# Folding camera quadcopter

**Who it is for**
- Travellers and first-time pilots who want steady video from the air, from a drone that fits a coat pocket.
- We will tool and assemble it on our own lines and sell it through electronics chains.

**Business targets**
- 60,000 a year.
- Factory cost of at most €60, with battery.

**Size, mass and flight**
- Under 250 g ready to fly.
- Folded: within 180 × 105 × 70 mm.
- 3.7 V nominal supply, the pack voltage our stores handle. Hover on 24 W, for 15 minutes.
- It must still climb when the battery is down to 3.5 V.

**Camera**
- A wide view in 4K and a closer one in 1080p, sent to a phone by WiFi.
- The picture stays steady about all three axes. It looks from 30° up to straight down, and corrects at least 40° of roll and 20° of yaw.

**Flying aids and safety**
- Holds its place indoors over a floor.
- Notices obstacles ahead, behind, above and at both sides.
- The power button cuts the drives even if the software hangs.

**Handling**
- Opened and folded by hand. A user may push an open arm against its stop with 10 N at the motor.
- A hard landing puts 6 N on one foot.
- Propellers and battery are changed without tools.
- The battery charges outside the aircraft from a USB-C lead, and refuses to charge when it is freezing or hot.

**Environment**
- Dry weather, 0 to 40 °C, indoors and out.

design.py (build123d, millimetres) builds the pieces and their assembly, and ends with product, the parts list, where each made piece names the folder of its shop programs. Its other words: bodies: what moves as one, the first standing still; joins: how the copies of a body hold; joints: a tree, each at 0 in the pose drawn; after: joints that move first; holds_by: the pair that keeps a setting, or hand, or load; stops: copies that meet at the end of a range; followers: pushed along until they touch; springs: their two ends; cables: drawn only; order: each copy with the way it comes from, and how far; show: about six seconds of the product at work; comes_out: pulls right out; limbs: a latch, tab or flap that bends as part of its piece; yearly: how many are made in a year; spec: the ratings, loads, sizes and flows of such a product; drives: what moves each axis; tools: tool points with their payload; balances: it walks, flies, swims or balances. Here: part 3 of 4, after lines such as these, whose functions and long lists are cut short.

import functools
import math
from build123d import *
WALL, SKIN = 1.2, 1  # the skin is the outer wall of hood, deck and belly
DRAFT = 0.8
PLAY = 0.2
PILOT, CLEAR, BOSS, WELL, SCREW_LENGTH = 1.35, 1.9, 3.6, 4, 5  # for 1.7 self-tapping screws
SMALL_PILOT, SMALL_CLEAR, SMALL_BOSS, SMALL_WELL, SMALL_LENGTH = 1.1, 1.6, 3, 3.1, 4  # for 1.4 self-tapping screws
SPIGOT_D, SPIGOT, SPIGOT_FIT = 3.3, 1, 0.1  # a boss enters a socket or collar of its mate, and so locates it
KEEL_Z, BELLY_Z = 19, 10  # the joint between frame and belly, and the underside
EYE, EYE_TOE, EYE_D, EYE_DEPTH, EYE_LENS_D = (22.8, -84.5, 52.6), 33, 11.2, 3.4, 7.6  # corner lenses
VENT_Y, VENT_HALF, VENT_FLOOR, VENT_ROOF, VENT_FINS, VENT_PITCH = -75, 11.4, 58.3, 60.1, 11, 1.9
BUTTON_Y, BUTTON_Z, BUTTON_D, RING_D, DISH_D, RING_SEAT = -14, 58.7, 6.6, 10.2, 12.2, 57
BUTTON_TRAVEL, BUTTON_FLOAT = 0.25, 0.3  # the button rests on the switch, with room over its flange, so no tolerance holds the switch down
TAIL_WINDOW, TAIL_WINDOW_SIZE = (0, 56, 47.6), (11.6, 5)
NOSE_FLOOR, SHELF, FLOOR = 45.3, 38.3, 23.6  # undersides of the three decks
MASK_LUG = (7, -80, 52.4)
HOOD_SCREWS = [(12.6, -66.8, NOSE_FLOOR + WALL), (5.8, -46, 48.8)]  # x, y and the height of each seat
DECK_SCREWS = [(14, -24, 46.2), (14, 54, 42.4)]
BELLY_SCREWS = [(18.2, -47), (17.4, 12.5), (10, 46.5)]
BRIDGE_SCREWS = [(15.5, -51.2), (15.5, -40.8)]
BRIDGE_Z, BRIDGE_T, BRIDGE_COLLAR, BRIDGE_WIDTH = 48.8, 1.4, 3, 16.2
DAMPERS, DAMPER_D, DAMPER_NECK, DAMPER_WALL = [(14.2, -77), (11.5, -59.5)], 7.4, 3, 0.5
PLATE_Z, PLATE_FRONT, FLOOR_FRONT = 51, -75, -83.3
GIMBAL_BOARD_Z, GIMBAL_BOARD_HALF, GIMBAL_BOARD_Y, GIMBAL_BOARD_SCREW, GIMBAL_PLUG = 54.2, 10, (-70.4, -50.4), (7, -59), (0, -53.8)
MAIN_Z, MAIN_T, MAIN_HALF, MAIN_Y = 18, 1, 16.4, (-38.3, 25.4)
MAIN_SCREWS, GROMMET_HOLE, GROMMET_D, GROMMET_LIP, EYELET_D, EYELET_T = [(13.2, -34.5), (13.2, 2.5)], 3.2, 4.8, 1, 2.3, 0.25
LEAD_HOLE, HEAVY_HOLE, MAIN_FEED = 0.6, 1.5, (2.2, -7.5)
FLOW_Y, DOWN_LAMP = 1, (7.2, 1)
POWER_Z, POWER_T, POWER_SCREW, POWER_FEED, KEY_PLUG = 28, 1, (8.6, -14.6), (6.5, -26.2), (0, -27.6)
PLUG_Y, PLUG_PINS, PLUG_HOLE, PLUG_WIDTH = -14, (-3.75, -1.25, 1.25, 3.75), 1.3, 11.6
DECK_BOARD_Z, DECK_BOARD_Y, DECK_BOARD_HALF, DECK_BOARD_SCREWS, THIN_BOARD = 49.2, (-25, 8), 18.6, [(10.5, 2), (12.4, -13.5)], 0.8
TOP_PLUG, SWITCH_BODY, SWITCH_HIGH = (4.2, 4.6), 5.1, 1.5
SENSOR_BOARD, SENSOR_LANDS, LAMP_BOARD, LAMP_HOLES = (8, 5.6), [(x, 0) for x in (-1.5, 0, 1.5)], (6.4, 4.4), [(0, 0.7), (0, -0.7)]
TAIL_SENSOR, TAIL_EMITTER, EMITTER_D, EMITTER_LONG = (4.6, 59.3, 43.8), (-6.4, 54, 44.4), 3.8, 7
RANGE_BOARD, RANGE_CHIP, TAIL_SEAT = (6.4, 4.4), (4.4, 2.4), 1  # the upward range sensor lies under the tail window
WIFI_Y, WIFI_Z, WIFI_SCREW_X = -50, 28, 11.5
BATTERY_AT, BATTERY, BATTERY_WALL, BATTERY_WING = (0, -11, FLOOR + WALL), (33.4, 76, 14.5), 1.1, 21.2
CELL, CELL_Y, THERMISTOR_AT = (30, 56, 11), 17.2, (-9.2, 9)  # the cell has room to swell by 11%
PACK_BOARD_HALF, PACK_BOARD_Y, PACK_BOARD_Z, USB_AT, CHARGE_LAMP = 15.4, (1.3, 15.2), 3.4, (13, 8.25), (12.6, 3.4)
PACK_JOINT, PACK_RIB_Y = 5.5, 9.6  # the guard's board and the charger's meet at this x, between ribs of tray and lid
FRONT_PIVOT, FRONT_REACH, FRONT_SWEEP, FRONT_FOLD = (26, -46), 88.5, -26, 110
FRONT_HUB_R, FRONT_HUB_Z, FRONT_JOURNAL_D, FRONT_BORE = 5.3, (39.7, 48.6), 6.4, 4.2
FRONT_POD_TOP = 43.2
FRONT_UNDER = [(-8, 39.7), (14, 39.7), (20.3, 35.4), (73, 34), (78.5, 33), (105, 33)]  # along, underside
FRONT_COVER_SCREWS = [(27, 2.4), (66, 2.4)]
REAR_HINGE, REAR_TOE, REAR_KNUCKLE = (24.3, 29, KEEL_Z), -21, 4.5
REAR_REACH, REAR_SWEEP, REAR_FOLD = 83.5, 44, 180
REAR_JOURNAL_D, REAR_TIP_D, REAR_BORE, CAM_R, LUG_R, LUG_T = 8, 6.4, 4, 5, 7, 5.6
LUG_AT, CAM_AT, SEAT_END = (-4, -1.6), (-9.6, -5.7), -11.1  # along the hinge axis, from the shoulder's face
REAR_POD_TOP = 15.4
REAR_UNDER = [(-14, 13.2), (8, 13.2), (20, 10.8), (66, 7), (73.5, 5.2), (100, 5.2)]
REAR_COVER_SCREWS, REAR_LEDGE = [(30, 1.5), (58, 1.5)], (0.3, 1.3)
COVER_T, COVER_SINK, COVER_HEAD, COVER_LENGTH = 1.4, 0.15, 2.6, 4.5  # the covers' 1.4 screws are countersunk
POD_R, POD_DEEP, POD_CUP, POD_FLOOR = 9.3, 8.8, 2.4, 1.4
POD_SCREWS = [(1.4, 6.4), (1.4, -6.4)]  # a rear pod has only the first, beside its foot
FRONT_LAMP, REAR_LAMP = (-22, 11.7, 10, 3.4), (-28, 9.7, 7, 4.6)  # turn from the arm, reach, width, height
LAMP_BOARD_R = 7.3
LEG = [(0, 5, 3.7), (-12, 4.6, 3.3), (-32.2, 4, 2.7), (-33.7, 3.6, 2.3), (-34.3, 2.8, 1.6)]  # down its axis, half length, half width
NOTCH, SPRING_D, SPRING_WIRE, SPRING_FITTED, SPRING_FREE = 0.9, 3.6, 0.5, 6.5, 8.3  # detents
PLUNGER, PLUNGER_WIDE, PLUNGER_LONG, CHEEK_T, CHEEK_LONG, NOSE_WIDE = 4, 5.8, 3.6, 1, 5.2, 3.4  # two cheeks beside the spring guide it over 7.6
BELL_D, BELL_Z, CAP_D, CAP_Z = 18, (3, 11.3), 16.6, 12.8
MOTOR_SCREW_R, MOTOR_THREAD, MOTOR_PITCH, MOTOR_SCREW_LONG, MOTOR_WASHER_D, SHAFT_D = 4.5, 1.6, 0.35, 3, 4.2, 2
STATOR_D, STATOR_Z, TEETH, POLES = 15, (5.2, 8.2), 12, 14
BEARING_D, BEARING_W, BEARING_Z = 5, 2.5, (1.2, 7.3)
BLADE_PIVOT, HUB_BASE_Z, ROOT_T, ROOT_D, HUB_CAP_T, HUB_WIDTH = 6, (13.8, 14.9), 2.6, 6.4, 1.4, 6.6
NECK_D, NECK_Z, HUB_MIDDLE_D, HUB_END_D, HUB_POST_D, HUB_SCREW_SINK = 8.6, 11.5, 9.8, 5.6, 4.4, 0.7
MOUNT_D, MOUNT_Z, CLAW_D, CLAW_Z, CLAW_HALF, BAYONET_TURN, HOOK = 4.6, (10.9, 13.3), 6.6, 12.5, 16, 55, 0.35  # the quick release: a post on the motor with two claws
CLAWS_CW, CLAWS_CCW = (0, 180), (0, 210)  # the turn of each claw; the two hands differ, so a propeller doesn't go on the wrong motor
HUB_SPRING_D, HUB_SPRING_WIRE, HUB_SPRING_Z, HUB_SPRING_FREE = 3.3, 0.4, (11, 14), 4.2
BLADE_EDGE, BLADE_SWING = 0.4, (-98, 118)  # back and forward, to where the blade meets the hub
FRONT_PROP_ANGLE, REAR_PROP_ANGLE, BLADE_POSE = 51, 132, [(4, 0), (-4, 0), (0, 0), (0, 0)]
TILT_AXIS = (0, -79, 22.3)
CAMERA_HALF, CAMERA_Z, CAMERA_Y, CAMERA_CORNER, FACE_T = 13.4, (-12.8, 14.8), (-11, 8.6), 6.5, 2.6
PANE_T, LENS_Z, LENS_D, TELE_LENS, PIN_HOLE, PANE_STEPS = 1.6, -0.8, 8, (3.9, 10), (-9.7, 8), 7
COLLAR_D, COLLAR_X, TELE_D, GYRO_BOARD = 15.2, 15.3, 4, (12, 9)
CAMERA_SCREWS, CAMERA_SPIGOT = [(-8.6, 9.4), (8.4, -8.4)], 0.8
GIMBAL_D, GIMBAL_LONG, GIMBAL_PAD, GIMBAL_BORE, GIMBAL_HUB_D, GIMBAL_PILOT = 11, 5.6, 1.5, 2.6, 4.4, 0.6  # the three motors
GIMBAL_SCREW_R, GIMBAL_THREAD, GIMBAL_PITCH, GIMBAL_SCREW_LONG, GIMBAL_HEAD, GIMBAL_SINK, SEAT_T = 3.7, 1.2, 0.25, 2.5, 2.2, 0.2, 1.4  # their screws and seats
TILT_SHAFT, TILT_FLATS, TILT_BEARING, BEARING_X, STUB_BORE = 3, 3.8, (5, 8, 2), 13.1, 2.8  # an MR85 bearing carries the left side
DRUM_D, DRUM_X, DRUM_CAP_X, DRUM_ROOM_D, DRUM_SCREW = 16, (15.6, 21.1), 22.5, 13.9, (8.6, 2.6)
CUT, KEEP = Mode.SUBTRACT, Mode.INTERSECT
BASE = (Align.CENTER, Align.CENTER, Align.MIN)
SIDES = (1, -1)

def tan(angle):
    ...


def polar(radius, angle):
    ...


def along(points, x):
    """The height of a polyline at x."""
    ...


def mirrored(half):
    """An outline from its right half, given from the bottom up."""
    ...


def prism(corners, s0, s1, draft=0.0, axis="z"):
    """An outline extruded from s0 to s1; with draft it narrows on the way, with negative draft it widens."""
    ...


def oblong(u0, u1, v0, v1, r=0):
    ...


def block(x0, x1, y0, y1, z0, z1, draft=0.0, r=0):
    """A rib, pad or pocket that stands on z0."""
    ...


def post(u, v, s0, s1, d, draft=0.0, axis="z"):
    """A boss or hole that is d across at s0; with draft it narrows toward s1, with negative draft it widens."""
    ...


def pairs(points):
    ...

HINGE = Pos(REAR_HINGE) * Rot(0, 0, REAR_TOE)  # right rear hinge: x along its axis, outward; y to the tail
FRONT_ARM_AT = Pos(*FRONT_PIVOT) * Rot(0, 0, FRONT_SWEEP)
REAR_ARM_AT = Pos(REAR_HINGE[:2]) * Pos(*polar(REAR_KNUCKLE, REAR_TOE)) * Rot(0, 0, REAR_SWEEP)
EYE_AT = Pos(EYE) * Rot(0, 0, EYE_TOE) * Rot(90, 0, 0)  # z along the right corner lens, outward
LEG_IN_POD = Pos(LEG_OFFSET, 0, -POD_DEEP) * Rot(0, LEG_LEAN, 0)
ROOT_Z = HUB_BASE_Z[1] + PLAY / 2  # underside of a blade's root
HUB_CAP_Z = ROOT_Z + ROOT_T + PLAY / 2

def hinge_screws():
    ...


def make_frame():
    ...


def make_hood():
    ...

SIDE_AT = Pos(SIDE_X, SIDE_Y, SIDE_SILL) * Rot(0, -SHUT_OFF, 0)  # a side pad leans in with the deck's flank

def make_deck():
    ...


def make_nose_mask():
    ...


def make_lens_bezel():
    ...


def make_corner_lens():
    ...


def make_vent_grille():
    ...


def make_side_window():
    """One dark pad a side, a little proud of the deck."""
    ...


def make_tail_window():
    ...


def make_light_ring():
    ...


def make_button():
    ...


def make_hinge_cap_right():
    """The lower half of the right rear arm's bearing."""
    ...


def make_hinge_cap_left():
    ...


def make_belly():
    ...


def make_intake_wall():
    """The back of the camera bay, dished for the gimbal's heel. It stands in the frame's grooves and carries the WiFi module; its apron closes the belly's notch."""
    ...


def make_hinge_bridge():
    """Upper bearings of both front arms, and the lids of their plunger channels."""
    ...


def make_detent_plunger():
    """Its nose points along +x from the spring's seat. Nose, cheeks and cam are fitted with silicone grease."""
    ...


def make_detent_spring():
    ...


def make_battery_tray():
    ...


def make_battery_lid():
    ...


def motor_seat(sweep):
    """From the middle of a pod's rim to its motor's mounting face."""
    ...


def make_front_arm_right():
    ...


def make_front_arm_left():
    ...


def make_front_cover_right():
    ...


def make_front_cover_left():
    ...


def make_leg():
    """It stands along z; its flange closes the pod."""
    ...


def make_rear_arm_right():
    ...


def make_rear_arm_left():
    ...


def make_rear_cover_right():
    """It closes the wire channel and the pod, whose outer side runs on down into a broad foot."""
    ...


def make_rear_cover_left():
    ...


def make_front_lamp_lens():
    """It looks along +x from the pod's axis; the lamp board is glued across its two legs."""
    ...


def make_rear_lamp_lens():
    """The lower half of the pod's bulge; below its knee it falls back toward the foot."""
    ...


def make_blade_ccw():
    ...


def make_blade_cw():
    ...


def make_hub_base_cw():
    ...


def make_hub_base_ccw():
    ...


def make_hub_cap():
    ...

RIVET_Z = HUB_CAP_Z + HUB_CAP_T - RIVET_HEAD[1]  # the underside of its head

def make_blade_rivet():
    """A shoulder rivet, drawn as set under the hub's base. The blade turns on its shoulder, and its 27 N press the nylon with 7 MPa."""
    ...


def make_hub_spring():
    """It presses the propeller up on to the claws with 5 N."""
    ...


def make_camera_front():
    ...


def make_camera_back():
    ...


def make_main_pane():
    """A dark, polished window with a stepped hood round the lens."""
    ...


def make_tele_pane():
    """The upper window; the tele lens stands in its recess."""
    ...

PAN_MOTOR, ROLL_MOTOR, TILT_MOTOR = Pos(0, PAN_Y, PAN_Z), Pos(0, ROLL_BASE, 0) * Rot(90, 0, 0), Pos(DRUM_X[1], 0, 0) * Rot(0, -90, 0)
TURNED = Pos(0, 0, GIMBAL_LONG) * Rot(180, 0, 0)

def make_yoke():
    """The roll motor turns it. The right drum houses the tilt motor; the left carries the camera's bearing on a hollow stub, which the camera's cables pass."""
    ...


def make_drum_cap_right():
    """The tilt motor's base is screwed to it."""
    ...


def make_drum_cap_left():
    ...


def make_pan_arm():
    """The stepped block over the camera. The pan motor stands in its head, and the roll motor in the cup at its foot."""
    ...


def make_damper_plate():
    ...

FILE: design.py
def make_damper():
    """A hollow ball with a button at each end. At 0.2 N/mm each, four carry the gimbal at under 40 Hz, a third of the rotors' speed in a hover."""
    top, ball = PLATE_Z + WALL - NOSE_FLOOR, PLATE_Z - NOSE_FLOOR
    r, neck, bore, middle = DAMPER_D / 2, DAMPER_NECK / 2, DAMPER_NECK / 2 - DAMPER_WALL, (ball + WALL) / 2
    with BuildPart() as damper:
        with BuildSketch(Plane.XZ):
            with BuildLine():
                Polyline((neck + 0.3, WALL), (neck, WALL), (neck, 0), (neck + 0.7, 0), (neck + 0.7, -0.4), (neck, -1.1), (bore, -1.1), (bore, WALL + DAMPER_WALL), (neck + 0.3, WALL + DAMPER_WALL))
                ThreePointArc((neck + 0.3, WALL + DAMPER_WALL), (r - DAMPER_WALL, middle), (neck + 0.3, ball - DAMPER_WALL))
                Polyline((neck + 0.3, ball - DAMPER_WALL), (bore, ball - DAMPER_WALL), (bore, top + 1.1), (neck, top + 1.1), (neck + 0.7, top + 0.4), (neck + 0.7, top), (neck, top), (neck, ball), (neck + 0.3, ball))
                ThreePointArc((neck + 0.3, ball), (r, middle), (neck + 0.3, WALL))
            make_face()
        revolve(axis=Axis.Z)
    return damper.part


# ================================================================ bare circuit boards
MAIN_OUTLINE = mirrored([(MAIN_HALF, MAIN_Y[0]), (MAIN_HALF, 7), (13.6, 9.8), (13.6, 15), (12.2, 16.4), (12.2, MAIN_Y[1] - 1.6), (11.2, MAIN_Y[1])])
DECK_OUTLINE = mirrored([(10.6, DECK_BOARD_Y[0]), (10.6, -20.6), (DECK_BOARD_HALF, -15), (DECK_BOARD_HALF, DECK_BOARD_Y[1] - 6), (13, DECK_BOARD_Y[1])])
POWER_OUTLINE = mirrored([(10, -31), (10, -18.6), (11.6, -17), (11.6, BATTERY_AT[1] - 0.3)])
GIMBAL_OUTLINE = oblong(-GIMBAL_BOARD_HALF, GIMBAL_BOARD_HALF, *GIMBAL_BOARD_Y)
GYRO_OUTLINE, GYRO_LANDS = oblong(-GYRO_BOARD[0] / 2, GYRO_BOARD[0] / 2, -GYRO_BOARD[1] / 2, GYRO_BOARD[1] / 2), [(-4.6, y) for y in (-1.5, -0.5, 0.5, 1.5)]
SOCKET_PIN_Y, CELL_PADS, THERMISTOR_PADS, LINK_Y, LINK_HALF = 4.6, [(3, 9.6), (-3, 9.6)], [(8.2, 13.2), (6.8, 13.2)], (6.5, 2.4), 1.2
PACK_END = [(PACK_BOARD_HALF - 0.7, PACK_BOARD_Y[0]), (PACK_BOARD_HALF, PACK_BOARD_Y[0] + 0.7), (PACK_BOARD_HALF, PACK_BOARD_Y[1])]
PACK_OUTLINE = [(PACK_JOINT - 0.02, y) for y in PACK_BOARD_Y] + [(-x, y) for x, y in PACK_END[::-1]]
CHARGER_OUTLINE = [(PACK_JOINT + 0.02, y) for y in PACK_BOARD_Y[::-1]] + PACK_END


def bare_board(outline, thick, holes=()):
    with BuildPart() as board:
        with BuildSketch():
            Polygon(*[c[:2] for c in outline], align=None)
            for d, places in holes:
                with Locations(places):
                    Circle(d / 2, mode=CUT)
        extrude(amount=thick)
    return board.part


def make_main_board():
    return bare_board(MAIN_OUTLINE, MAIN_T, [(GROMMET_HOLE, pairs(MAIN_SCREWS)), (HEAVY_HOLE, pairs([MAIN_FEED]))])


def make_power_board():
    """It is screwed to the frame and takes the battery's push, so the gyro's board hangs free on its grommets."""
    return bare_board(POWER_OUTLINE, POWER_T, [(CLEAR, pairs([POWER_SCREW])), (PLUG_HOLE, [(x, PLUG_Y) for x in PLUG_PINS]), (HEAVY_HOLE, pairs([POWER_FEED]))])


def make_deck_board():
    return bare_board(DECK_OUTLINE, THIN_BOARD, [(CLEAR, pairs(DECK_BOARD_SCREWS))])


def make_battery_board():
    return bare_board(PACK_OUTLINE, THIN_BOARD, [(PLUG_HOLE, [(x, SOCKET_PIN_Y) for x in PLUG_PINS]), (HEAVY_HOLE, CELL_PADS)])


def make_charger_board():
    return bare_board(CHARGER_OUTLINE, THIN_BOARD, [(LEAD_HOLE, THERMISTOR_PADS)])


def make_sensor_board():
    return bare_board(oblong(-SENSOR_BOARD[0] / 2, SENSOR_BOARD[0] / 2, -SENSOR_BOARD[1] / 2, SENSOR_BOARD[1] / 2), THIN_BOARD)


def make_gimbal_board():
    return bare_board(GIMBAL_OUTLINE, THIN_BOARD, [(SMALL_CLEAR, pairs([GIMBAL_BOARD_SCREW]))])


def make_gyro_board():
    return bare_board(GYRO_OUTLINE, THIN_BOARD)


def make_lamp_board():
    return bare_board(oblong(-LAMP_BOARD[0] / 2, LAMP_BOARD[0] / 2, -LAMP_BOARD[1] / 2, LAMP_BOARD[1] / 2), THIN_BOARD, [(LEAD_HOLE, LAMP_HOLES)])


# ================================================================ bought: the 1503 outrunner
LOBE_T, TUBE_D, BELL_WALL, SPOKE_Z = 1.8, 6.4, 0.55, 10.1


def make_motor_base():
    with BuildPart() as base:
        with BuildSketch():
            Circle(3.7)
            with PolarLocations(MOTOR_SCREW_R / 2, 3):
                SlotCenterToCenter(MOTOR_SCREW_R, 3.2)
        extrude(amount=LOBE_T)
        Cylinder(TUBE_D / 2, BEARING_Z[1] + BEARING_W, align=BASE)
        Hole(BEARING_D / 2 - 0.4)
        add([post(0, 0, 0, BEARING_Z[0] + BEARING_W, BEARING_D), post(0, 0, BEARING_Z[1], 12, BEARING_D)], mode=CUT)
        with PolarLocations(MOTOR_SCREW_R, 3):
            Hole(MOTOR_THREAD / 2)
    return base.part


def make_motor_bearing():
    with BuildPart() as bearing:
        with BuildSketch(Plane.XZ):
            bore, rim = SHAFT_D / 2 + 0.02, BEARING_D / 2
            Polygon((bore, 0), (1.45, 0), (1.45, 0.2), (2.05, 0.2), (2.05, 0), (rim, 0), (rim, BEARING_W), (2.05, BEARING_W), (2.05, BEARING_W - 0.2), (1.45, BEARING_W - 0.2), (1.45, BEARING_W), (bore, BEARING_W), align=None)
        revolve(axis=Axis.Z)
    return bearing.part


def make_motor_stator():
    with BuildPart() as stator:
        with BuildSketch(Plane.XY.offset(STATOR_Z[0])):
            Circle(STATOR_D / 2)
            Circle(STATOR_D / 2 - 0.5, mode=CUT)
            with PolarLocations(STATOR_D / 2, TEETH, 180 / TEETH):
                Rectangle(2, 0.9, mode=CUT)
            Circle(TUBE_D / 2 + 0.8)
            with PolarLocations(5.5, TEETH):
                Rectangle(3.4, 0.9)
            Circle(TUBE_D / 2, mode=CUT)
        extrude(amount=STATOR_Z[1] - STATOR_Z[0])
    return stator.part


def make_motor_winding():
    low, high = STATOR_Z
    with BuildPart() as winding:
        with BuildSketch(Plane.XY.offset(low - 1.3)):
            Circle(6.3)
            Circle(5.3, mode=CUT)
        extrude(amount=0.6)
        coil = prism(oblong(-1.05, 1.05, low - 1, high + 1, 0.9), 4.3, 6.8, axis="x") - block(4, 7, -0.45, 0.45, low, high)
        with PolarLocations(0, TEETH):
            add(coil)
    return winding.part


def make_motor_bell():
    r, (low, high) = BELL_D / 2, BELL_Z
    with BuildPart() as bell:
        with BuildSketch(Plane.XZ):
            Polygon((r - BELL_WALL, low), (r - 0.15, low), (r, low + 0.15), (r, high - 1.2), (r - 0.12, high - 1.1), (r - 0.15, high - 0.3), (r - 0.4, high), (CAP_D / 2 - 0.7, high), (CAP_D / 2 - 0.7, high - 0.6), (r - BELL_WALL, high - 1), align=None)
        revolve(axis=Axis.Z)
    return bell.part


def make_motor_magnets():
    r = BELL_D / 2 - BELL_WALL
    with BuildPart() as magnets:
        with BuildSketch(Plane.XY.offset(STATOR_Z[0] - 0.5)):
            Circle(r)
            Circle(STATOR_D / 2 + 0.2, mode=CUT)
            with PolarLocations(STATOR_D / 2 + 0.2, POLES):
                Rectangle(1.1, 0.7, mode=CUT)
        extrude(amount=STATOR_Z[1] - STATOR_Z[0] + 1)
    return magnets.part


def motor_cap(claws):
    """An open rim on four spokes; its post takes the propeller, with a well for the spring and two claws."""
    r, (deck, top) = CAP_D / 2, MOUNT_Z
    with BuildPart() as cap:
        with BuildSketch(Plane.XY.offset(BELL_Z[1])):
            Circle(r)
            Circle(r - 1.3, mode=CUT)
        extrude(amount=CAP_Z - BELL_Z[1] - 0.1)
        with BuildSketch(Plane.XY.offset(BELL_Z[1])):
            with PolarLocations(r, 8, 22.5):
                Rectangle(1, 2.4)
        extrude(amount=0.7, mode=CUT)
        with BuildSketch(Plane.XY.offset(SPOKE_Z)):
            Circle(NECK_D / 2 + 0.2)
            with PolarLocations(0, 2, 0, 180):
                Rectangle(2 * r - 2, 1.8)
        extrude(amount=deck - SPOKE_Z)
        add(post(0, 0, SPOKE_Z, BELL_Z[1], CAP_D - 1.44) - post(0, 0, SPOKE_Z, BELL_Z[1], CAP_D - 2.6))
        with BuildSketch(Plane.XY.offset(CLAW_Z)):
            for turn in claws:
                Polygon((0, 0), *[polar(CLAW_D, turn + 90 - s * CLAW_HALF) for s in SIDES], align=None)
            Circle(CLAW_D / 2, mode=KEEP)
            Circle(MOUNT_D / 2)
        extrude(amount=top - CLAW_Z)
        add(post(0, 0, deck, CLAW_Z, MOUNT_D))
        add([post(0, 0, HUB_SPRING_Z[0], top, HUB_SPRING_D + PLAY), post(0, 0, SPOKE_Z, top, SHAFT_D)], mode=CUT)
    return cap.part


def make_motor_cap_cw():
    return motor_cap(CLAWS_CW)


def make_motor_cap_ccw():
    return motor_cap(CLAWS_CCW)


def make_motor_shaft():
    """With its retaining clip."""
    with BuildPart() as shaft:
        add([post(0, 0, 0.1, CLAW_Z, SHAFT_D), post(0, 0, BEARING_Z[0] - 0.45, BEARING_Z[0] - 0.05, 3.6)])
    return shaft.part


# ================================================================ other bought parts
def make_gimbal_stator():
    """The base with its angle sensors, the nine wound teeth, and the tube that holds the shaft's bearings."""
    low, high = GIMBAL_PAD + 0.2, GIMBAL_LONG - GIMBAL_PAD - 0.2
    with BuildPart() as stator:
        Cylinder(GIMBAL_D / 2, GIMBAL_PAD, align=BASE)
        with GridLocations(2 * GIMBAL_SCREW_R, 0, 2, 1):
            Hole(GIMBAL_THREAD / 2)
        Cylinder(2.7, high, align=BASE)
        with BuildSketch(Plane.XY.offset(low)):
            Circle(GIMBAL_D / 2 - 1)
            with PolarLocations(GIMBAL_D / 2 - 1.5, 9):
                Rectangle(2.2, 0.5, mode=CUT)
        extrude(amount=high - low)
        add([post(0, 0, 0, high, GIMBAL_BORE), post(0, 0, 0.3, high, GIMBAL_BORE + 0.86)], mode=CUT)
    return stator.part


def gimbal_bell():
    """Features of a gimbal motor's rotor: the bell with its magnets, and the shaft."""
    add(post(0, 0, GIMBAL_PAD + 0.15, GIMBAL_LONG, GIMBAL_D) - post(0, 0, 0, GIMBAL_LONG - GIMBAL_PAD, GIMBAL_D - 1.7) + post(0, 0, 0.35, GIMBAL_LONG, GIMBAL_BORE + 0.8))


def make_gimbal_rotor():
    """Its shaft is hollow, and ends in a pilot."""
    with BuildPart() as rotor:
        gimbal_bell()
        add(post(0, 0, GIMBAL_LONG, GIMBAL_LONG + GIMBAL_PILOT, GIMBAL_HUB_D))
        add([post(0, 0, 0, 9, GIMBAL_BORE), *[post(s * GIMBAL_SCREW_R, 0, GIMBAL_LONG, GIMBAL_LONG - GIMBAL_PAD, GIMBAL_THREAD) for s in SIDES]], mode=CUT)
    return rotor.part


def make_tilt_rotor():
    """Its shaft ends in two flats."""
    with BuildPart() as rotor:
        gimbal_bell()
        add(post(0, 0, GIMBAL_LONG, GIMBAL_LONG + TILT_SHAFT, GIMBAL_HUB_D) & block(-9, 9, -TILT_FLATS / 2, TILT_FLATS / 2, 0, 20))
    return rotor.part


def bearing_ring(bore, rim):
    with BuildPart() as ring:
        with BuildSketch():
            Circle(rim / 2)
            Circle(bore / 2, mode=CUT)
        extrude(amount=TILT_BEARING[2])
    return ring.part


def make_tilt_bearing_inner():
    return bearing_ring(TILT_BEARING[0], sum(TILT_BEARING[:2]) / 2 - 0.03)


def make_tilt_bearing_outer():
    return bearing_ring(sum(TILT_BEARING[:2]) / 2 + 0.03, TILT_BEARING[1])


TELE_AT = (TELE_LENS[0], TELE_LENS[1] - LENS_Z)


def make_front_camera():
    """A wide and a tele camera on one board; they look along +z from the faces of their lens holders."""
    x, y = TELE_AT
    with BuildPart() as camera:
        add([block(-6, 6, -5.4, 6, -4.2, -3.4), block(-4.6, 4.6, -4.6, 4.6, -3.4, 0, r=0.8), post(0, 0, 0, 2.2, LENS_D)])
        add([block(x - 2.8, x + 2.8, 5, y + 2.6, -4.2, -3.4), block(x - 2.6, x + 2.6, y - 2.6, y + 2.6, -3.4, 0, r=0.8), post(x, y, 0, 2.5, TELE_D)])
        add([post(0, 0, 2.2, 1.4, LENS_D - 1.4, 40), post(x, y, 2.5, 1.9, TELE_D - 0.8, 30)], mode=CUT)
    return camera.part


def lens_glass(r, seat, crown):
    with BuildPart() as glass:
        with BuildSketch(Plane.XZ):
            with BuildLine():
                Polyline((0, crown), (0, seat), (r, seat), (r, seat + 0.2))
                RadiusArc((r, seat + 0.2), (0, crown), -1.9 * r)
            make_face()
        revolve(axis=Axis.Z)
    return glass.part


def make_front_camera_glass():
    return lens_glass(2.4, 1.4, 2.3)


def make_tele_camera_glass():
    return lens_glass(1.2, 1.9, 2.45)


def make_vision_camera():
    """It looks along +z from its board, and its barrel fills the bezel."""
    (wide, high), top = SENSOR_BOARD, EYE_DEPTH - 0.9
    with BuildPart() as camera:
        add([block(-wide / 2, wide / 2, -high / 2, high / 2, -THIN_BOARD, 0), post(0, 0, 0, top, EYE_LENS_D - 1.8)])
        add(post(0, 0, top, top - 0.5, EYE_LENS_D - 3, 55), mode=CUT)
    return camera.part


def make_range_sensor():
    """It looks along +z from its board."""
    with BuildPart() as sensor:
        Box(*RANGE_BOARD, THIN_BOARD, align=(Align.CENTER, Align.CENTER, Align.MAX))
        Box(*RANGE_CHIP, TAIL_SEAT - 0.05, align=BASE)
    return sensor.part


def make_flow_camera():
    """It hangs from z = 0 on its foam tape."""
    with BuildPart() as camera:
        add([block(-4.5, 4.5, -4.5, 4.5, 0, -1.6), block(-3, 3, -3, 3, -1.6, -5), post(0, 0, -5, -7.2, 4.2)])
    return camera.part


WIFI_COAX, WIFI_PLUGS, WIFI_FLATS = (-5, 2.2, -5.6), {"flow": 0.5, "supply": 8}, (5, -0.5, 7.6)


def make_wifi_module():
    """Its shield; its sockets for the antenna, the flow camera and the supply lie along the lower edge, and those of the three flat cables along the upper."""
    pitch, _, top = WIFI_FLATS
    with BuildPart() as module:
        add([block(-14, 14, 0, 1, -8, 8), block(-7.5, 7.5, 1, 2.4, -2.6, 5), *[block(x - 3.4, x + 3.4, 1, 3.9, -7.8, -3.6) for x in WIFI_PLUGS.values()], post(*WIFI_COAX[::2], 1, WIFI_COAX[1], 2, axis="y"),
             *[block(k * pitch - 2.2, k * pitch + 2.2, -1, 0, top - 3, top) for k in (-1, 0, 1)]])
        add([post(s * WIFI_SCREW_X, 0, -1, 2, SMALL_CLEAR, axis="y") for s in SIDES], mode=CUT)
    return module.part


def make_infrared_lamp():
    """It looks along +y from the end where its leads leave."""
    with BuildPart() as lamp:
        with BuildSketch():
            with BuildLine():
                Polyline((0, EMITTER_LONG), (0, 0), (EMITTER_D / 2, 0), (EMITTER_D / 2, EMITTER_LONG - 1), (1.5, EMITTER_LONG - 1))
                RadiusArc((1.5, EMITTER_LONG - 1), (0, EMITTER_LONG), -1.7)
            make_face()
        revolve(axis=Axis.Y)
    return lamp.part


def make_thermistor():
    """A film, taped on the cell's face."""
    with BuildPart() as thermistor:
        Box(10, 0.5, 3.6, align=(Align.CENTER, Align.MAX, Align.CENTER))
    return thermistor.part


def make_antenna():
    with BuildPart() as antenna:
        Box(0.6, 1.4, 24, align=(Align.MIN, Align.CENTER, Align.MAX))
    return antenna.part


BLADE_Z, BLADE_T, BLADE_LONG = (0.9, 5.5), 0.6, 4  # the battery plug's blades, above the battery's board


def make_battery_plug():
    face = BATTERY_AT[1] - PLUG_Y
    with BuildPart() as plug:
        add(block(-PLUG_WIDTH / 2, PLUG_WIDTH / 2, -2.4, face - 0.1, 0, BLADE_Z[1] + 1))
        add([block(x - BLADE_T / 2, x + BLADE_T / 2, 0, face + BLADE_LONG, *BLADE_Z) for x in PLUG_PINS] + [post(x, 0, 0, -POWER_T - 0.8, PLUG_HOLE - 0.2) for x in PLUG_PINS])
    return plug.part


def make_battery_socket():
    """Funnels lead the blades between sprung contacts, which follow them further than the pack can move in its guides."""
    slot = mirrored([(BLADE_T / 2 + 0.6, 0), (BLADE_T / 2 + 0.02, 1.4), (BLADE_T / 2 + 0.02, BLADE_LONG + 0.4)])
    with BuildPart() as outlet:
        add([block(-PLUG_WIDTH / 2 + 0.7, PLUG_WIDTH / 2 - 0.7, 0.1, 7.4, 0, BLADE_Z[1] + 1)] + [post(x, SOCKET_PIN_Y, 0, -THIN_BOARD - 0.8, PLUG_HOLE - 0.2) for x in PLUG_PINS])
        add([Pos(x, 0) * prism(slot, BLADE_Z[0] - 0.4, BLADE_Z[1] + 0.4) for x in PLUG_PINS], mode=CUT)
    return outlet.part


def make_cell():
    with BuildPart() as cell:
        Box(*CELL, align=(Align.CENTER, Align.MIN, Align.MIN))
        fillet(cell.edges().filter_by(Axis.Y), 1.5)
    return cell.part


def make_power_switch():
    with BuildPart() as switch:
        Box(SWITCH_BODY, SWITCH_BODY, 0.8, align=BASE)
        add(post(0, 0, 0.6 - BUTTON_TRAVEL, 1, 2.06), mode=CUT)
    return switch.part


def make_switch_plunger():
    with BuildPart() as plunger:
        add(post(0, 0, 0.6, SWITCH_HIGH, 2))
    return plunger.part


def make_grommet():
    """Drawn as its eyelet leaves it, squeezed by 15%."""
    r, waist, bore, top = GROMMET_D / 2, GROMMET_HOLE / 2, EYELET_D / 2, MAIN_T + GROMMET_LIP
    with BuildPart() as grommet:
        with BuildSketch(Plane.XZ):
            Polygon((bore, -GROMMET_LIP), (r - 0.4, -GROMMET_LIP), (r, 0), (waist, 0), (waist, MAIN_T), (r, MAIN_T), (r - 0.4, top), (bore, top), align=None)
        revolve(axis=Axis.Z)
    return grommet.part


def make_eyelet():
    """The board's screw is drawn tight on it, and not on the rubber."""
    with BuildPart() as eyelet:
        add([post(0, 0, 0, MAIN_T + 2 * GROMMET_LIP, EYELET_D), post(0, 0, 0, -EYELET_T, GROMMET_D - 0.6)])
        Hole(EYELET_D / 2 - EYELET_T)
    return eyelet.part


def cross_recess(top, head_d, deep):
    add([block(-a * head_d, a * head_d, -b * head_d, b * head_d, top, top - deep) for a, b in ((0.25, 0.06), (0.06, 0.25))], mode=CUT)


def pan_screw(d, length, head_d, head_t, point):
    with BuildPart() as screw:
        with BuildSketch(Plane.XZ):
            Polygon((0, -length), (0.15 if point > 1 else d / 2 - point, -length), (d / 2, point - length), (d / 2, 0), (head_d / 2, 0), (head_d / 2, 0.55 * head_t), (0.34 * head_d, head_t), (0, head_t), align=None)
        revolve(axis=Axis.Z)
        cross_recess(head_t, head_d, head_t / 2)
    return screw.part


def make_shell_screw():
    return pan_screw(1.7, SCREW_LENGTH, 3.2, 1.4, 1.36)


def make_board_screw():
    return pan_screw(1.7, SCREW_LENGTH + 2, 3.2, 1.4, 1.36)


def make_small_screw():
    return pan_screw(1.4, SMALL_LENGTH, 2.7, 1.16, 1.12)


def countersunk_screw(d, length, head_d, point):
    with BuildPart() as screw:
        with BuildSketch(Plane.XZ):
            Polygon((0, -length), (d / 2 - 0.75 * point, -length), (d / 2, point - length), (d / 2, (d - head_d) / 2), (head_d / 2, 0), (0, 0), align=None)
        revolve(axis=Axis.Z)
        cross_recess(0, head_d, 0.45)
    return screw.part


def make_cover_screw():
    return countersunk_screw(1.4, COVER_LENGTH, COVER_HEAD, 0.4)


def make_gimbal_screw():
    return countersunk_screw(GIMBAL_THREAD, GIMBAL_SCREW_LONG, GIMBAL_HEAD, 0.15)


def make_motor_screw():
    """Its washer head spreads 0.04 N m to 11 MPa on the pod's floor, and its nylon patch locks it without glue."""
    with BuildPart() as screw:
        add(pan_screw(MOTOR_THREAD, MOTOR_SCREW_LONG, 3, 1.3, 0.2))
        Cylinder(MOTOR_WASHER_D / 2, 0.35, align=BASE)
    return screw.part


# ================================================================ where the copies stand. Arms: 1 front right, 2 front left, 3 rear right, 4 rear left
def left(place):
    """The same place on the left side, for a piece that is mirrored about its own xz plane."""
    plane, flip = Plane(place), lambda v: Vector(-v.X, v.Y, v.Z)
    return Plane(origin=flip(plane.origin), x_dir=flip(plane.x_dir), z_dir=flip(plane.z_dir)).location


def twins(*places):
    return [twin for place in places for twin in (place, left(place))]


def point(place, *xyz):
    return [round(v, 3) for v in (place * Pos(*xyz)).position]


def way(place, *xyz):
    return [round(v, 4) for v in ((place * Pos(*xyz)).position - place.position).normalized()]


UP, OUTWARD, REARWARD = Rot(180, 0, 0), Rot(0, 90, 0), Rot(-90, 0, 0)  # a screw driven upward; one whose head looks along +x, or along +y
CAMERA_AT, PACK_AT = Pos(TILT_AXIS), Pos(BATTERY_AT)
ARMS = twins(FRONT_ARM_AT, REAR_ARM_AT)
RIGHT_PODS = [FRONT_ARM_AT * Pos(FRONT_REACH, 0, FRONT_POD_TOP), REAR_ARM_AT * Pos(REAR_REACH, 0, REAR_POD_TOP)]
RIGHT_SEATS = [pod * motor_seat(sweep) for pod, sweep in zip(RIGHT_PODS, (FRONT_SWEEP, REAR_SWEEP))]
PODS, SEATS = twins(*RIGHT_PODS), twins(*RIGHT_SEATS)
ROTORS = twins(RIGHT_SEATS[0] * Rot(0, 0, FRONT_PROP_ANGLE - FRONT_SWEEP), RIGHT_SEATS[1] * Rot(0, 0, REAR_PROP_ANGLE - REAR_SWEEP))
PIVOTS = [[rotor * Rot(0, 0, a) * Pos(BLADE_PIVOT, 0, ROOT_Z + ROOT_T / 2) * Rot(0, 0, swing) for a, swing in zip((0, 180), pose)] for rotor, pose in zip(ROTORS, BLADE_POSE)]
LEGS = twins(RIGHT_PODS[0] * LEG_IN_POD)
RIGHT_LAMPS = [pod * Rot(0, 0, lamp[0]) * Pos(0, 0, -POD_DEEP) for pod, lamp in zip(RIGHT_PODS, (FRONT_LAMP, REAR_LAMP))]
LAMPS = twins(*RIGHT_LAMPS)
LAMP_BOARDS = [lamp * Plane(origin=(LAMP_BOARD_R - THIN_BOARD, 0, LAMP_BOARD[1] / 2), x_dir=(0, 1, 0), z_dir=(1, 0, 0)).location for lamp in LAMPS]
PLUNGERS = twins(Pos(FRONT_PIVOT[0] - FRONT_HUB_R + NOTCH - PLUNGER_LONG, FRONT_PIVOT[1], SHELF + WALL + PLUNGER / 2 + 0.1),
                 HINGE * Pos(sum(CAM_AT) / 2, CAM_R - NOTCH + PLUNGER_LONG, 0) * Rot(0, 0, -90) * Rot(90, 0, 0))
EYES = twins(EYE_AT)
VISION = [eye * Pos(0, 0, -EYE_DEPTH) for eye in EYES]
SENSOR_AT, RANGE_AT = Pos(TAIL_SENSOR) * REARWARD * Pos(0, 0, -THIN_BOARD), Pos(TAIL_WINDOW) * Pos(0, 0, -TAIL_SEAT)
LENS_AT = CAMERA_AT * Pos(0, CAMERA_Y[0] + FACE_T, LENS_Z) * Rot(90, 0, 0)
GYRO_AT, BEARING_AT = CAMERA_AT * Pos(0, CAMERA_Y[1] - WALL, 0) * Rot(90, 0, 0), CAMERA_AT * Pos(-BEARING_X, 0, 0) * Rot(0, -90, 0)
GIMBAL_MOTORS = [CAMERA_AT * motor for motor in (PAN_MOTOR, ROLL_MOTOR, TILT_MOTOR)]
ANTENNA_IN_LEG = Pos(1 - along([(-32.2 + 1, LEG[2][1]), (4, LEG[0][1] + 0.1)], -3), 0, -3) * Rot(0, -1.79, 0)

SHELL_SCREWS = {
    "mask": twins(Pos(MASK_LUG) * Pos(0, 1.5 - (MASK_LUG[2] - NOSE_FLOOR - WALL - 1.1) * tan(DRAFT), 0) * REARWARD),
    "bridge": twins(*[Pos(x, y, BRIDGE_Z + BRIDGE_T) for x, y in BRIDGE_SCREWS]),
    "hood": twins(*[Pos(x, y, z - WALL) * UP for x, y, z in HOOD_SCREWS]),
    "deck board": twins(*[Pos(x, y, DECK_BOARD_Z) * UP for x, y in DECK_BOARD_SCREWS]),
    "deck": twins(*[Pos(x, y, z - WALL) * UP for x, y, z in DECK_SCREWS]),
    "power": twins(Pos(*POWER_SCREW, POWER_Z + POWER_T)),
    **{f"hinge {k}": [Pos(side * x, y, KEEL_Z - SPIGOT - WALL) * UP for x, y in hinge_screws()] for k, side in zip((3, 4), SIDES)},
    "belly": twins(*[Pos(x, y, KEEL_Z - SPIGOT - WALL) * UP for x, y in BELLY_SCREWS])}
COVER_SCREWS = {
    **{f"cover {k}": [arm * Pos(s, y * side, along(under, s) + COVER_SINK) * UP for s, y in screws]
       for k, arm, side, under, screws in zip((1, 2, 3, 4), ARMS, SIDES * 2, [FRONT_UNDER] * 2 + [REAR_UNDER] * 2, [FRONT_COVER_SCREWS] * 2 + [REAR_COVER_SCREWS] * 2)},
    **{f"pod {k}": [pod * Pos(x, y * side, COVER_SINK - COVER_T - POD_DEEP) * UP for x, y in POD_SCREWS[:count]] for k, pod, side, count in zip((1, 2, 3, 4), PODS, SIDES * 2, (2, 2, 1, 1))},
    **{f"drum {k}": [place] for k, place in enumerate(twins(CAMERA_AT * Pos(DRUM_CAP_X - COVER_SINK, *DRUM_SCREW) * OUTWARD), 1)}}
GIMBAL_SEATS = {"pan base": GIMBAL_MOTORS[0], "pan rotor": GIMBAL_MOTORS[0] * TURNED, "roll base": GIMBAL_MOTORS[1], "roll rotor": GIMBAL_MOTORS[1] * TURNED, "tilt base": GIMBAL_MOTORS[2]}
GIMBAL_SCREWS = {name: [seat * Pos(s * GIMBAL_SCREW_R, 0, GIMBAL_SINK - SEAT_T) * UP for s in SIDES] for name, seat in GIMBAL_SEATS.items()}
SMALL_SCREWS = {
    **{f"hub {k}": [rotor * Pos(0, 0, HUB_CAP_Z + HUB_CAP_T - HUB_SCREW_SINK)] for k, rotor in enumerate(ROTORS, 1)},
    "camera": [CAMERA_AT * Pos(x, CAMERA_SPIGOT + 1, z) * REARWARD for x, z in CAMERA_SCREWS],
    "gimbal board": twins(Pos(*GIMBAL_BOARD_SCREW, GIMBAL_BOARD_Z + THIN_BOARD)),
    "wifi": twins(Pos(WIFI_SCREW_X, WIFI_Y + 1, WIFI_Z) * REARWARD)}

if __name__ == "__main__":
    shell_screw, board_screw, small_screw, motor_screw, gimbal_screw = make_shell_screw(), make_board_screw(), make_small_screw(), make_motor_screw(), make_gimbal_screw()
    bezel, corner_lens, side_window, vision_camera, lamp_board = make_lens_bezel(), make_corner_lens(), make_side_window(), make_vision_camera(), make_lamp_board()
    leg, antenna, front_lens, rear_lens, plunger, spring = make_leg(), make_antenna(), make_front_lamp_lens(), make_rear_lamp_lens(), make_detent_plunger(), make_detent_spring()
    base, bearing, stator, winding = make_motor_base(), make_motor_bearing(), make_motor_stator(), make_motor_winding()
    bell, magnets, cap_cw, cap_ccw, shaft = make_motor_bell(), make_motor_magnets(), make_motor_cap_cw(), make_motor_cap_ccw(), make_motor_shaft()
    hub_cw, hub_ccw, hub_cap, blade_cw, blade_ccw = make_hub_base_cw(), make_hub_base_ccw(), make_hub_cap(), make_blade_cw(), make_blade_ccw()

    damper, grommet, eyelet, cover_screw = make_damper(), make_grommet(), make_eyelet(), make_cover_screw()
    rivet, hub_spring, gimbal_stator, gimbal_rotor = make_blade_rivet(), make_hub_spring(), make_gimbal_stator(), make_gimbal_rotor()
    assembly = Compound(children=[
        Location() * make_frame(),  # Frame-1
        Location() * make_hood(),  # Hood-1
        Location() * make_deck(),  # Deck-1
        Location() * make_nose_mask(),  # Nose mask-1
        Location() * make_belly(),  # Belly-1
        Location() * make_hinge_cap_right(),  # Hinge cap right-1
        Location() * make_hinge_cap_left(),  # Hinge cap left-1
        Location() * make_intake_wall(),  # Intake wall-1
        Location() * make_hinge_bridge(),  # Hinge bridge-1
        Pos(0, VENT_Y, VENT_ROOF) * make_vent_grille(),  # Vent grille-1
        *[eye * bezel for eye in EYES],  # Lens bezel
        *[eye * Pos(0, 0, -0.7) * corner_lens for eye in EYES],  # Corner lens
        *[place * side_window for place in twins(SIDE_AT)],  # Side window
        Pos(TAIL_WINDOW) * make_tail_window(),  # Tail window-1
        Pos(0, BUTTON_Y, RING_SEAT) * make_light_ring(),  # Light ring-1
        Pos(0, BUTTON_Y, BUTTON_Z) * make_button(),  # Button-1
        Pos(0, BUTTON_Y, DECK_BOARD_Z + THIN_BOARD) * make_power_switch(),  # Power switch-1
        Pos(0, BUTTON_Y, DECK_BOARD_Z + THIN_BOARD) * make_switch_plunger(),  # Switch plunger-1
        Pos(0, 0, DECK_BOARD_Z) * make_deck_board(),  # Deck board-1
        *[place * vision_camera for place in VISION],  # Vision camera
        RANGE_AT * make_range_sensor(),  # Range sensor-1
        SENSOR_AT * make_sensor_board(),  # Sensor board-1
        Pos(TAIL_EMITTER) * make_infrared_lamp(),  # Infrared lamp-1
        Pos(0, 0, MAIN_Z) * make_main_board(),  # Main board-1
        *[Pos(x, y, MAIN_Z) * grommet for x, y in pairs(MAIN_SCREWS)],  # Grommet
        *[Pos(x, y, MAIN_Z - GROMMET_LIP) * eyelet for x, y in pairs(MAIN_SCREWS)],  # Eyelet
        Pos(0, 0, POWER_Z) * make_power_board(),  # Power board-1
        Pos(0, PLUG_Y, POWER_Z + POWER_T) * make_battery_plug(),  # Battery plug-1
        Pos(0, FLOW_Y, MAIN_Z) * make_flow_camera(),  # Flow camera-1
        Pos(0, WIFI_Y, WIFI_Z) * make_wifi_module(),  # WiFi module-1
        PACK_AT * make_battery_tray(),  # Battery tray-1
        PACK_AT * make_battery_lid(),  # Battery lid-1
        PACK_AT * Pos(0, CELL_Y, BATTERY_WALL) * make_cell(),  # Cell-1
        PACK_AT * Pos(THERMISTOR_AT[0], CELL_Y, THERMISTOR_AT[1]) * make_thermistor(),  # Thermistor-1
        PACK_AT * Pos(0, 0, PACK_BOARD_Z) * make_battery_board(),  # Battery board-1
        PACK_AT * Pos(0, 0, PACK_BOARD_Z) * make_charger_board(),  # Charger board-1
        PACK_AT * Pos(0, 0, PACK_BOARD_Z + THIN_BOARD) * make_battery_socket(),  # Battery socket-1
        ARMS[0] * make_front_arm_right(),  # Front arm right-1
        ARMS[1] * make_front_arm_left(),  # Front arm left-1
        ARMS[2] * make_rear_arm_right(),  # Rear arm right-1
        ARMS[3] * make_rear_arm_left(),  # Rear arm left-1
        ARMS[0] * make_front_cover_right(),  # Front cover right-1
        ARMS[1] * make_front_cover_left(),  # Front cover left-1
        ARMS[2] * make_rear_cover_right(),  # Rear cover right-1
        ARMS[3] * make_rear_cover_left(),  # Rear cover left-1
        *[place * leg for place in LEGS],  # Leg
        *[place * ANTENNA_IN_LEG * antenna for place in LEGS],  # Antenna
        *[place * front_lens for place in LAMPS[:2]],  # Front lamp lens
        *[place * rear_lens for place in LAMPS[2:]],  # Rear lamp lens
        *[place * lamp_board for place in LAMP_BOARDS],  # Lamp board
        *[place * plunger for place in PLUNGERS],  # Detent plunger
        *[place * Rot(0, -90, 0) * spring for place in PLUNGERS],  # Detent spring
        *[seat * base for seat in SEATS],  # Motor base
        *[seat * Pos(0, 0, z) * bearing for seat in SEATS for z in BEARING_Z],  # Motor bearing
        *[seat * stator for seat in SEATS],  # Motor stator
        *[seat * winding for seat in SEATS],  # Motor winding
        *[rotor * bell for rotor in ROTORS],  # Motor bell
        *[rotor * magnets for rotor in ROTORS],  # Motor magnets
        *[rotor * cap_cw for rotor in ROTORS[::3]],  # Clockwise motor cap
        *[rotor * cap_ccw for rotor in ROTORS[1:3]],  # Anticlockwise motor cap
        *[rotor * shaft for rotor in ROTORS],  # Motor shaft
        *[rotor * Pos(0, 0, HUB_SPRING_Z[0]) * hub_spring for rotor in ROTORS],  # Hub spring
        *[rotor * hub_cw for rotor in ROTORS[::3]],  # Clockwise hub base
        *[rotor * hub_ccw for rotor in ROTORS[1:3]],  # Anticlockwise hub base
        *[rotor * Pos(0, 0, HUB_CAP_Z) * hub_cap for rotor in ROTORS],  # Hub cap
        *[pivot * blade_cw for pivot in PIVOTS[0] + PIVOTS[3]],  # Clockwise blade
        *[pivot * blade_ccw for pivot in PIVOTS[1] + PIVOTS[2]],  # Anticlockwise blade
        *[rotor * Pos(s * BLADE_PIVOT, 0, RIVET_Z) * rivet for rotor in ROTORS for s in SIDES],  # Blade rivet
        CAMERA_AT * make_camera_front(),  # Camera front-1
        CAMERA_AT * make_camera_back(),  # Camera back-1
        CAMERA_AT * make_main_pane(),  # Main pane-1
        CAMERA_AT * make_tele_pane(),  # Tele pane-1
        LENS_AT * make_front_camera(),  # Front camera-1
        LENS_AT * make_front_camera_glass(),  # Front camera glass-1
        LENS_AT * Pos(TELE_AT) * make_tele_camera_glass(),  # Tele camera glass-1
        GYRO_AT * make_gyro_board(),  # Gyro board-1
        CAMERA_AT * make_yoke(),  # Yoke-1
        CAMERA_AT * make_drum_cap_right(),  # Drum cap right-1
        CAMERA_AT * make_drum_cap_left(),  # Drum cap left-1
        CAMERA_AT * make_pan_arm(),  # Pan arm-1
        *[place * gimbal_stator for place in GIMBAL_MOTORS[:2]],  # Gimbal stator
        *[place * gimbal_rotor for place in GIMBAL_MOTORS[:2]],  # Gimbal rotor
        GIMBAL_MOTORS[2] * gimbal_stator,  # Tilt stator-1
        GIMBAL_MOTORS[2] * make_tilt_rotor(),  # Tilt rotor-1
        BEARING_AT * make_tilt_bearing_inner(),  # Tilt bearing inner-1
        BEARING_AT * make_tilt_bearing_outer(),  # Tilt bearing outer-1
        Pos(0, 0, GIMBAL_BOARD_Z) * make_gimbal_board(),  # Gimbal board-1
        Location() * make_damper_plate(),  # Damper plate-1
        *[Pos(x, y, NOSE_FLOOR) * damper for x, y in pairs(DAMPERS)],  # Damper
        *[seat * Pos(*polar(MOTOR_SCREW_R, a), -POD_FLOOR) * UP * motor_screw for seat in SEATS for a in (0, 120, 240)],  # Motor screw
        *[Pos(x, y, MAIN_Z - GROMMET_LIP - EYELET_T) * UP * board_screw for x, y in pairs(MAIN_SCREWS)],  # Board screw
        *[place * shell_screw for places in SHELL_SCREWS.values() for place in places],  # Shell screw
        *[place * small_screw for places in SMALL_SCREWS.values() for place in places],  # Small screw
        *[place * cover_screw for places in COVER_SCREWS.values() for place in places],  # Cover screw
        *[place * gimbal_screw for places in GIMBAL_SCREWS.values() for place in places],  # Gimbal screw
    ])


# ================================================================ the product
def copies(name, *numbers):
    return [f"{name}-{n}" for n in numbers]


def screws(key):
    name, table = next(kind for kind in (("Shell screw", SHELL_SCREWS), ("Small screw", SMALL_SCREWS), ("Cover screw", COVER_SCREWS), ("Gimbal screw", GIMBAL_SCREWS)) if key in kind[1])
    first = sum(len(table[k]) for k in list(table)[:list(table).index(key)])
    return copies(name, *range(first + 1, first + len(table[key]) + 1))


def put(names, towards=None, travel=30):
    return {"put": names if isinstance(names, list) else [names], **({"from": towards, "travel": travel} if towards else {})}


def tapped(places, z0, z1, d=MOTOR_THREAD, pitch=MOTOR_PITCH):
    return [{"male": False, "d": d, "pitch": pitch, "from": [x, y, z0], "to": [x, y, z1]} for x, y in places]


def gimbal_taps(z0, z1):
    return tapped([(s * GIMBAL_SCREW_R, 0) for s in SIDES], z0, z1, GIMBAL_THREAD, GIMBAL_PITCH)


def made(name, material, finish, **more):
    return {name: {"folder": name.lower().replace(" ", "_"), "material": material, "finish": finish, **more}}


GREY, DARK, BLACK, SMOKED = "#7d7f82 plastic", "#45474a plastic", "#202123 plastic", "#0c0d10 plastic"
# The motors are wound for one cell. The aircraft hovers at 7,600 rpm, 4.2 mN m and 2 A a motor, 24 W for the four. On a full cell each rotor
# reaches 10,500 rpm, 8 mN m, 3.6 A and 1 N: together 1.9 times the weight, and still 1.5 times at 3.5 V.
MOTOR = "brushless outrunner motor 1503 4000 rpm/V 3.7 V 4 A, with bayonet propeller mount, in pairs of one clockwise and one anticlockwise"
# The gimbal's motors drive their axes directly. At 0.25 A each gives 2 mN m; the worst that weight asks, of the roll motor, is 0.4 mN m.
GIMBAL_MOTOR = "brushless gimbal motor 0902 3.7 V 0.6 A with Hall angle encoder, hollow shaft and flat cable"
TILT_GIMBAL_MOTOR = "brushless gimbal motor 0902 3.7 V 0.6 A with Hall angle encoder, shaft with flats and flat cable"
IDLER = "ball bearing MR85 5 x 8 x 2"
SWITCH = "tactile switch TS-1187A 5.1 x 5.1 x 1.5, 1.6 N"
CAMERA_MODULE = "twin camera module, 4K wide with M8 lens and 1080p tele, with flat cable, 3.3 V"
NAMES = ["front right", "front left", "rear right", "rear left"]
ARM_OF = ["Front arm right-1", "Front arm left-1", "Rear arm right-1", "Rear arm left-1"]
COVER_OF = [name.replace("arm", "cover") for name in ARM_OF]
LENS_OF = copies("Front lamp lens", 1, 2) + copies("Rear lamp lens", 1, 2)
BLADES_OF = [copies("Clockwise blade", 1, 2), copies("Anticlockwise blade", 1, 2), copies("Anticlockwise blade", 3, 4), copies("Clockwise blade", 3, 4)]
HUB_OF, CAP_OF = [[f"{hand} {part}-{n}" for hand, n in (("Clockwise", 1), ("Anticlockwise", 1), ("Anticlockwise", 2), ("Clockwise", 2))] for part in ("hub base", "motor cap")]
SPIN = [-1, 1, 1, -1]
ABOVE, BELOW, AHEAD, BEHIND, RIGHT, LEFT = [0, 0, 1], [0, 0, -1], [0, -1, 0], [0, 1, 0], [1, 0, 0], [-1, 0, 0]
PARK = [side * turn for turn in (FRONT_SWEEP + 82 - FRONT_PROP_ANGLE, REAR_SWEEP + 90 - REAR_PROP_ANGLE) for side in SIDES]  # each hub across its arm
STOWED = [{f"{name} rotor": park, f"{name} blade 1": 90 * side - pose[0], f"{name} blade 2": -90 * side - pose[1]} for name, park, side, pose in zip(NAMES, PARK, SIDES * 2, BLADE_POSE)]

bodies, joints, joins, stops, followers, springs, drives, arm_groups, propeller_steps = {"body": ["Frame-1"]}, [], [], [], [], [], [], [], []
for i, name in enumerate(NAMES):
    k, front, side = i + 1, i < 2, SIDES[i % 2]
    fixed = [f"Motor {part}-{k}" for part in ("base", "stator", "winding")] + copies("Motor bearing", 2 * k - 1, 2 * k)
    turning = [f"Motor {part}-{k}" for part in ("bell", "magnets", "shaft")] + [CAP_OF[i]]
    motor_screws, rivets = copies("Motor screw", 3 * k - 2, 3 * k - 1, 3 * k), copies("Blade rivet", 2 * k - 1, 2 * k)
    axis, detent = way(SEATS[i], 0, 0, 1), f"Detent plunger-{k}"
    bodies[f"{name} arm"] = [ARM_OF[i], COVER_OF[i], LENS_OF[i], f"Lamp board-{k}", *fixed, *motor_screws, *screws(f"cover {k}"), *screws(f"pod {k}"), *[f"Leg-{k}", f"Antenna-{k}"] * front]
    bodies[f"{name} rotor"] = [*turning, HUB_OF[i], f"Hub cap-{k}", f"Hub spring-{k}", *rivets, *screws(f"hub {k}")]
    bodies[f"{name} plunger"] = [detent]
    hinge_axis = way(HINGE, -1, 0, 0)
    joints += [{"name": f"{name} fold", "type": "hinge", "on": "body", "moves": f"{name} arm", "holds_by": [detent, ARM_OF[i]], "lifted": True,
                **({"at": [side * FRONT_PIVOT[0], FRONT_PIVOT[1], sum(FRONT_HUB_Z) / 2], "axis": [0, 0, side], "range": [0, FRONT_FOLD], "after": {**STOWED[i + 2], f"{NAMES[i + 2]} fold": REAR_FOLD, **STOWED[i]}} if front else
                   {"at": [side * REAR_HINGE[0], *REAR_HINGE[1:]], "axis": [hinge_axis[0], side * hinge_axis[1], 0], "range": [0, REAR_FOLD], "after": STOWED[i]})},
               {"name": f"{name} rotor", "type": "hinge", "on": f"{name} arm", "moves": f"{name} rotor", "at": point(SEATS[i], 0, 0, STATOR_Z[0]), "axis": axis},
               {"name": f"{name} detent", "type": "slide", "on": "body", "moves": f"{name} plunger", "at": point(PLUNGERS[i], 0, 0, 0), "axis": way(PLUNGERS[i], -1, 0, 0), "range": [0, NOTCH + 0.2]}]
    for n, (blade, pivot) in enumerate(zip(BLADES_OF[i], PIVOTS[i]), 1):
        bodies[f"{name} blade {n}"] = [blade]
        joints.append({"name": f"{name} blade {n}", "type": "hinge", "on": f"{name} rotor", "moves": f"{name} blade {n}", "at": point(pivot, 0, 0, 0), "axis": axis, "range": sorted(SPIN[i] * a - BLADE_POSE[i][n - 1] for a in BLADE_SWING), "holds_by": "load"})  # spin throws it out, with 27 N
    stops += [{"joint": f"{name} fold", "at": end, "between": [ARM_OF[i], "Frame-1"]} for end in (0, FRONT_FOLD if front else REAR_FOLD)]
    followers.append({"joint": f"{name} detent", "between": [detent, ARM_OF[i]], "toward": -1})
    springs.append({"copy": f"Detent spring-{k}", "from": ["body", point(PLUNGERS[i], -SPRING_FITTED, 0, 0)], "to": [f"{name} plunger", point(PLUNGERS[i], 0, 0, 0)]})
    drives.append({"joint": f"{name} rotor", "by": [f"Motor stator-{k}", f"Motor magnets-{k}"], "rated": 0.005, "peak": 0.008, "speed": 63000})
    joins += [[f"Lamp board-{k}", LENS_OF[i], "glue"], [LENS_OF[i], ARM_OF[i], "glue"], *[[f"Antenna-{k}", f"Leg-{k}", "glue"]] * front]
    joins += [[rivet, HUB_OF[i], "stake"] for rivet in rivets]
    springs.append({"copy": f"Hub spring-{k}", **{end: [f"{name} rotor", point(ROTORS[i], 0, 0, z)] for end, z in zip(("from", "to"), HUB_SPRING_Z)}})
    arm_groups.append([{"group": f"{name} arm", "steps": [
        put(ARM_OF[i]), put(fixed + turning, axis, 20), put(motor_screws, [-v for v in axis], 15),
        {"group": f"{name} lamp", "steps": [put(LENS_OF[i]), put(f"Lamp board-{k}", way(LAMPS[i], -1, 0, 0), 8)]}, put(f"@{name} lamp", BELOW, 10),
        put(COVER_OF[i], BELOW, 20), put(screws(f"cover {k}"), BELOW, 10),
        *[{"group": f"{name} leg", "steps": [put(f"Leg-{k}"), put(f"Antenna-{k}", way(LEGS[i % 2], 0, 0, 1), 30)]}, put(f"@{name} leg", BELOW, 15)] * front, put(screws(f"pod {k}"), BELOW, 10)]},
        put(f"@{name} arm", ABOVE if front else BELOW, 40),
        {"group": f"{name} detent", "steps": [put(detent), put(f"Detent spring-{k}", way(PLUNGERS[i], -1, 0, 0), 10)]},
        {"put": [f"@{name} detent"], "path": [[v * (NOTCH + 0.1) for v in way(PLUNGERS[i], -1, 0, 0)], [0, 0, 25 if front else -25]]},
        *([] if front else [put(f"Hinge cap {name.split()[1]}-1", BELOW, 15), put(screws(f"hinge {k}"), BELOW, 14)])])
    propeller_steps += [
        put(f"Hub spring-{k}", axis, 8),
        {"group": f"{name} propeller", "steps": [put(HUB_OF[i]), put(BLADES_OF[i], axis, 12), put(f"Hub cap-{k}", axis, 10), put(screws(f"hub {k}"), axis, 10), put(rivets, axis, 12)]},
        {**put(f"@{name} propeller", axis, 10), "turn": {"at": point(ROTORS[i], 0, 0, CLAW_Z), "axis": axis, "angle": BAYONET_TURN}}]

PAN_PAIR, ROLL_PAIR, TILT_PAIR = ["Gimbal stator-1", "Gimbal rotor-1"], ["Gimbal stator-2", "Gimbal rotor-2"], ["Tilt stator-1", "Tilt rotor-1"]
CAMERA_UNIT = ["Front camera-1", "Front camera glass-1", "Tele camera glass-1"]
bodies["pan arm"] = ["Pan arm-1", PAN_PAIR[0], ROLL_PAIR[0], *screws("pan base"), *screws("roll base")]
bodies["yoke"] = ["Yoke-1", "Drum cap right-1", "Drum cap left-1", ROLL_PAIR[1], TILT_PAIR[0], "Tilt bearing inner-1", *screws("roll rotor"), *screws("tilt base"), *screws("drum 1"), *screws("drum 2")]
bodies["camera"] = ["Camera front-1", "Camera back-1", "Main pane-1", "Tele pane-1", *CAMERA_UNIT, "Gyro board-1", TILT_PAIR[1], "Tilt bearing outer-1", *screws("camera")]
bodies["battery"] = ["Battery tray-1", "Battery lid-1", "Cell-1", "Thermistor-1", "Battery board-1", "Charger board-1", "Battery socket-1"]
bodies["button"], bodies["switch"] = ["Button-1"], ["Switch plunger-1"]
LATCH_TURN = 3.4

# ================================================================ the wiring
BEND, DROP_Y, ROUND_Y, LOW_Z = 3.4, -35.2, -42.4, 14.2  # the wires' bend radius, in diameters; where they fall behind the shelf, and past the main board; their height under it
RED, BLACK_WIRE, BLUE, WHITE, YELLOW, AMBER = "#b5271d plastic", "black rubber", "#2350a8 plastic", "white plastic", "#d2b220 plastic", "#3a2a12 plastic"
FLAT, FLAT_PITCH, GAP_Y = 0.2, 0.22, -55.25  # the flat cables' thickness and their pitch in a stack; the gap behind the damper plate
ARM_LOOM = [(0.8, RED, 0.43, 0.46), (0.8, BLACK_WIRE, 0, -0.28), (0.8, BLUE, -0.43, 0.46), (0.6, RED, 0.76, -0.26), (0.6, WHITE, -0.76, -0.26), (0.8, BLACK_WIRE, 0, -1.12)]  # d, colour, place in the loom


def at(place, *points):
    return [(place * Pos(p)).position for p in points]


def strand(line, right, up):
    """The way of one wire beside a loom's middle line, which starts about level."""
    line = [Vector(p) for p in line]
    ways = [(b - a).normalized() for a, b in zip(line, line[1:])]
    across = ways[0].cross(Vector(ABOVE)).normalized()
    offset = across * right + across.cross(ways[0]) * up
    out = [line[0] + offset]
    for corner, a, b in zip(line[1:], ways, ways[1:] + ways[-1:]):
        mitre = (a + b).normalized()
        out.append(corner + offset - a * (offset.dot(mitre) / a.dot(mitre)))
        offset -= mitre * (2 * offset.dot(mitre))
    return out
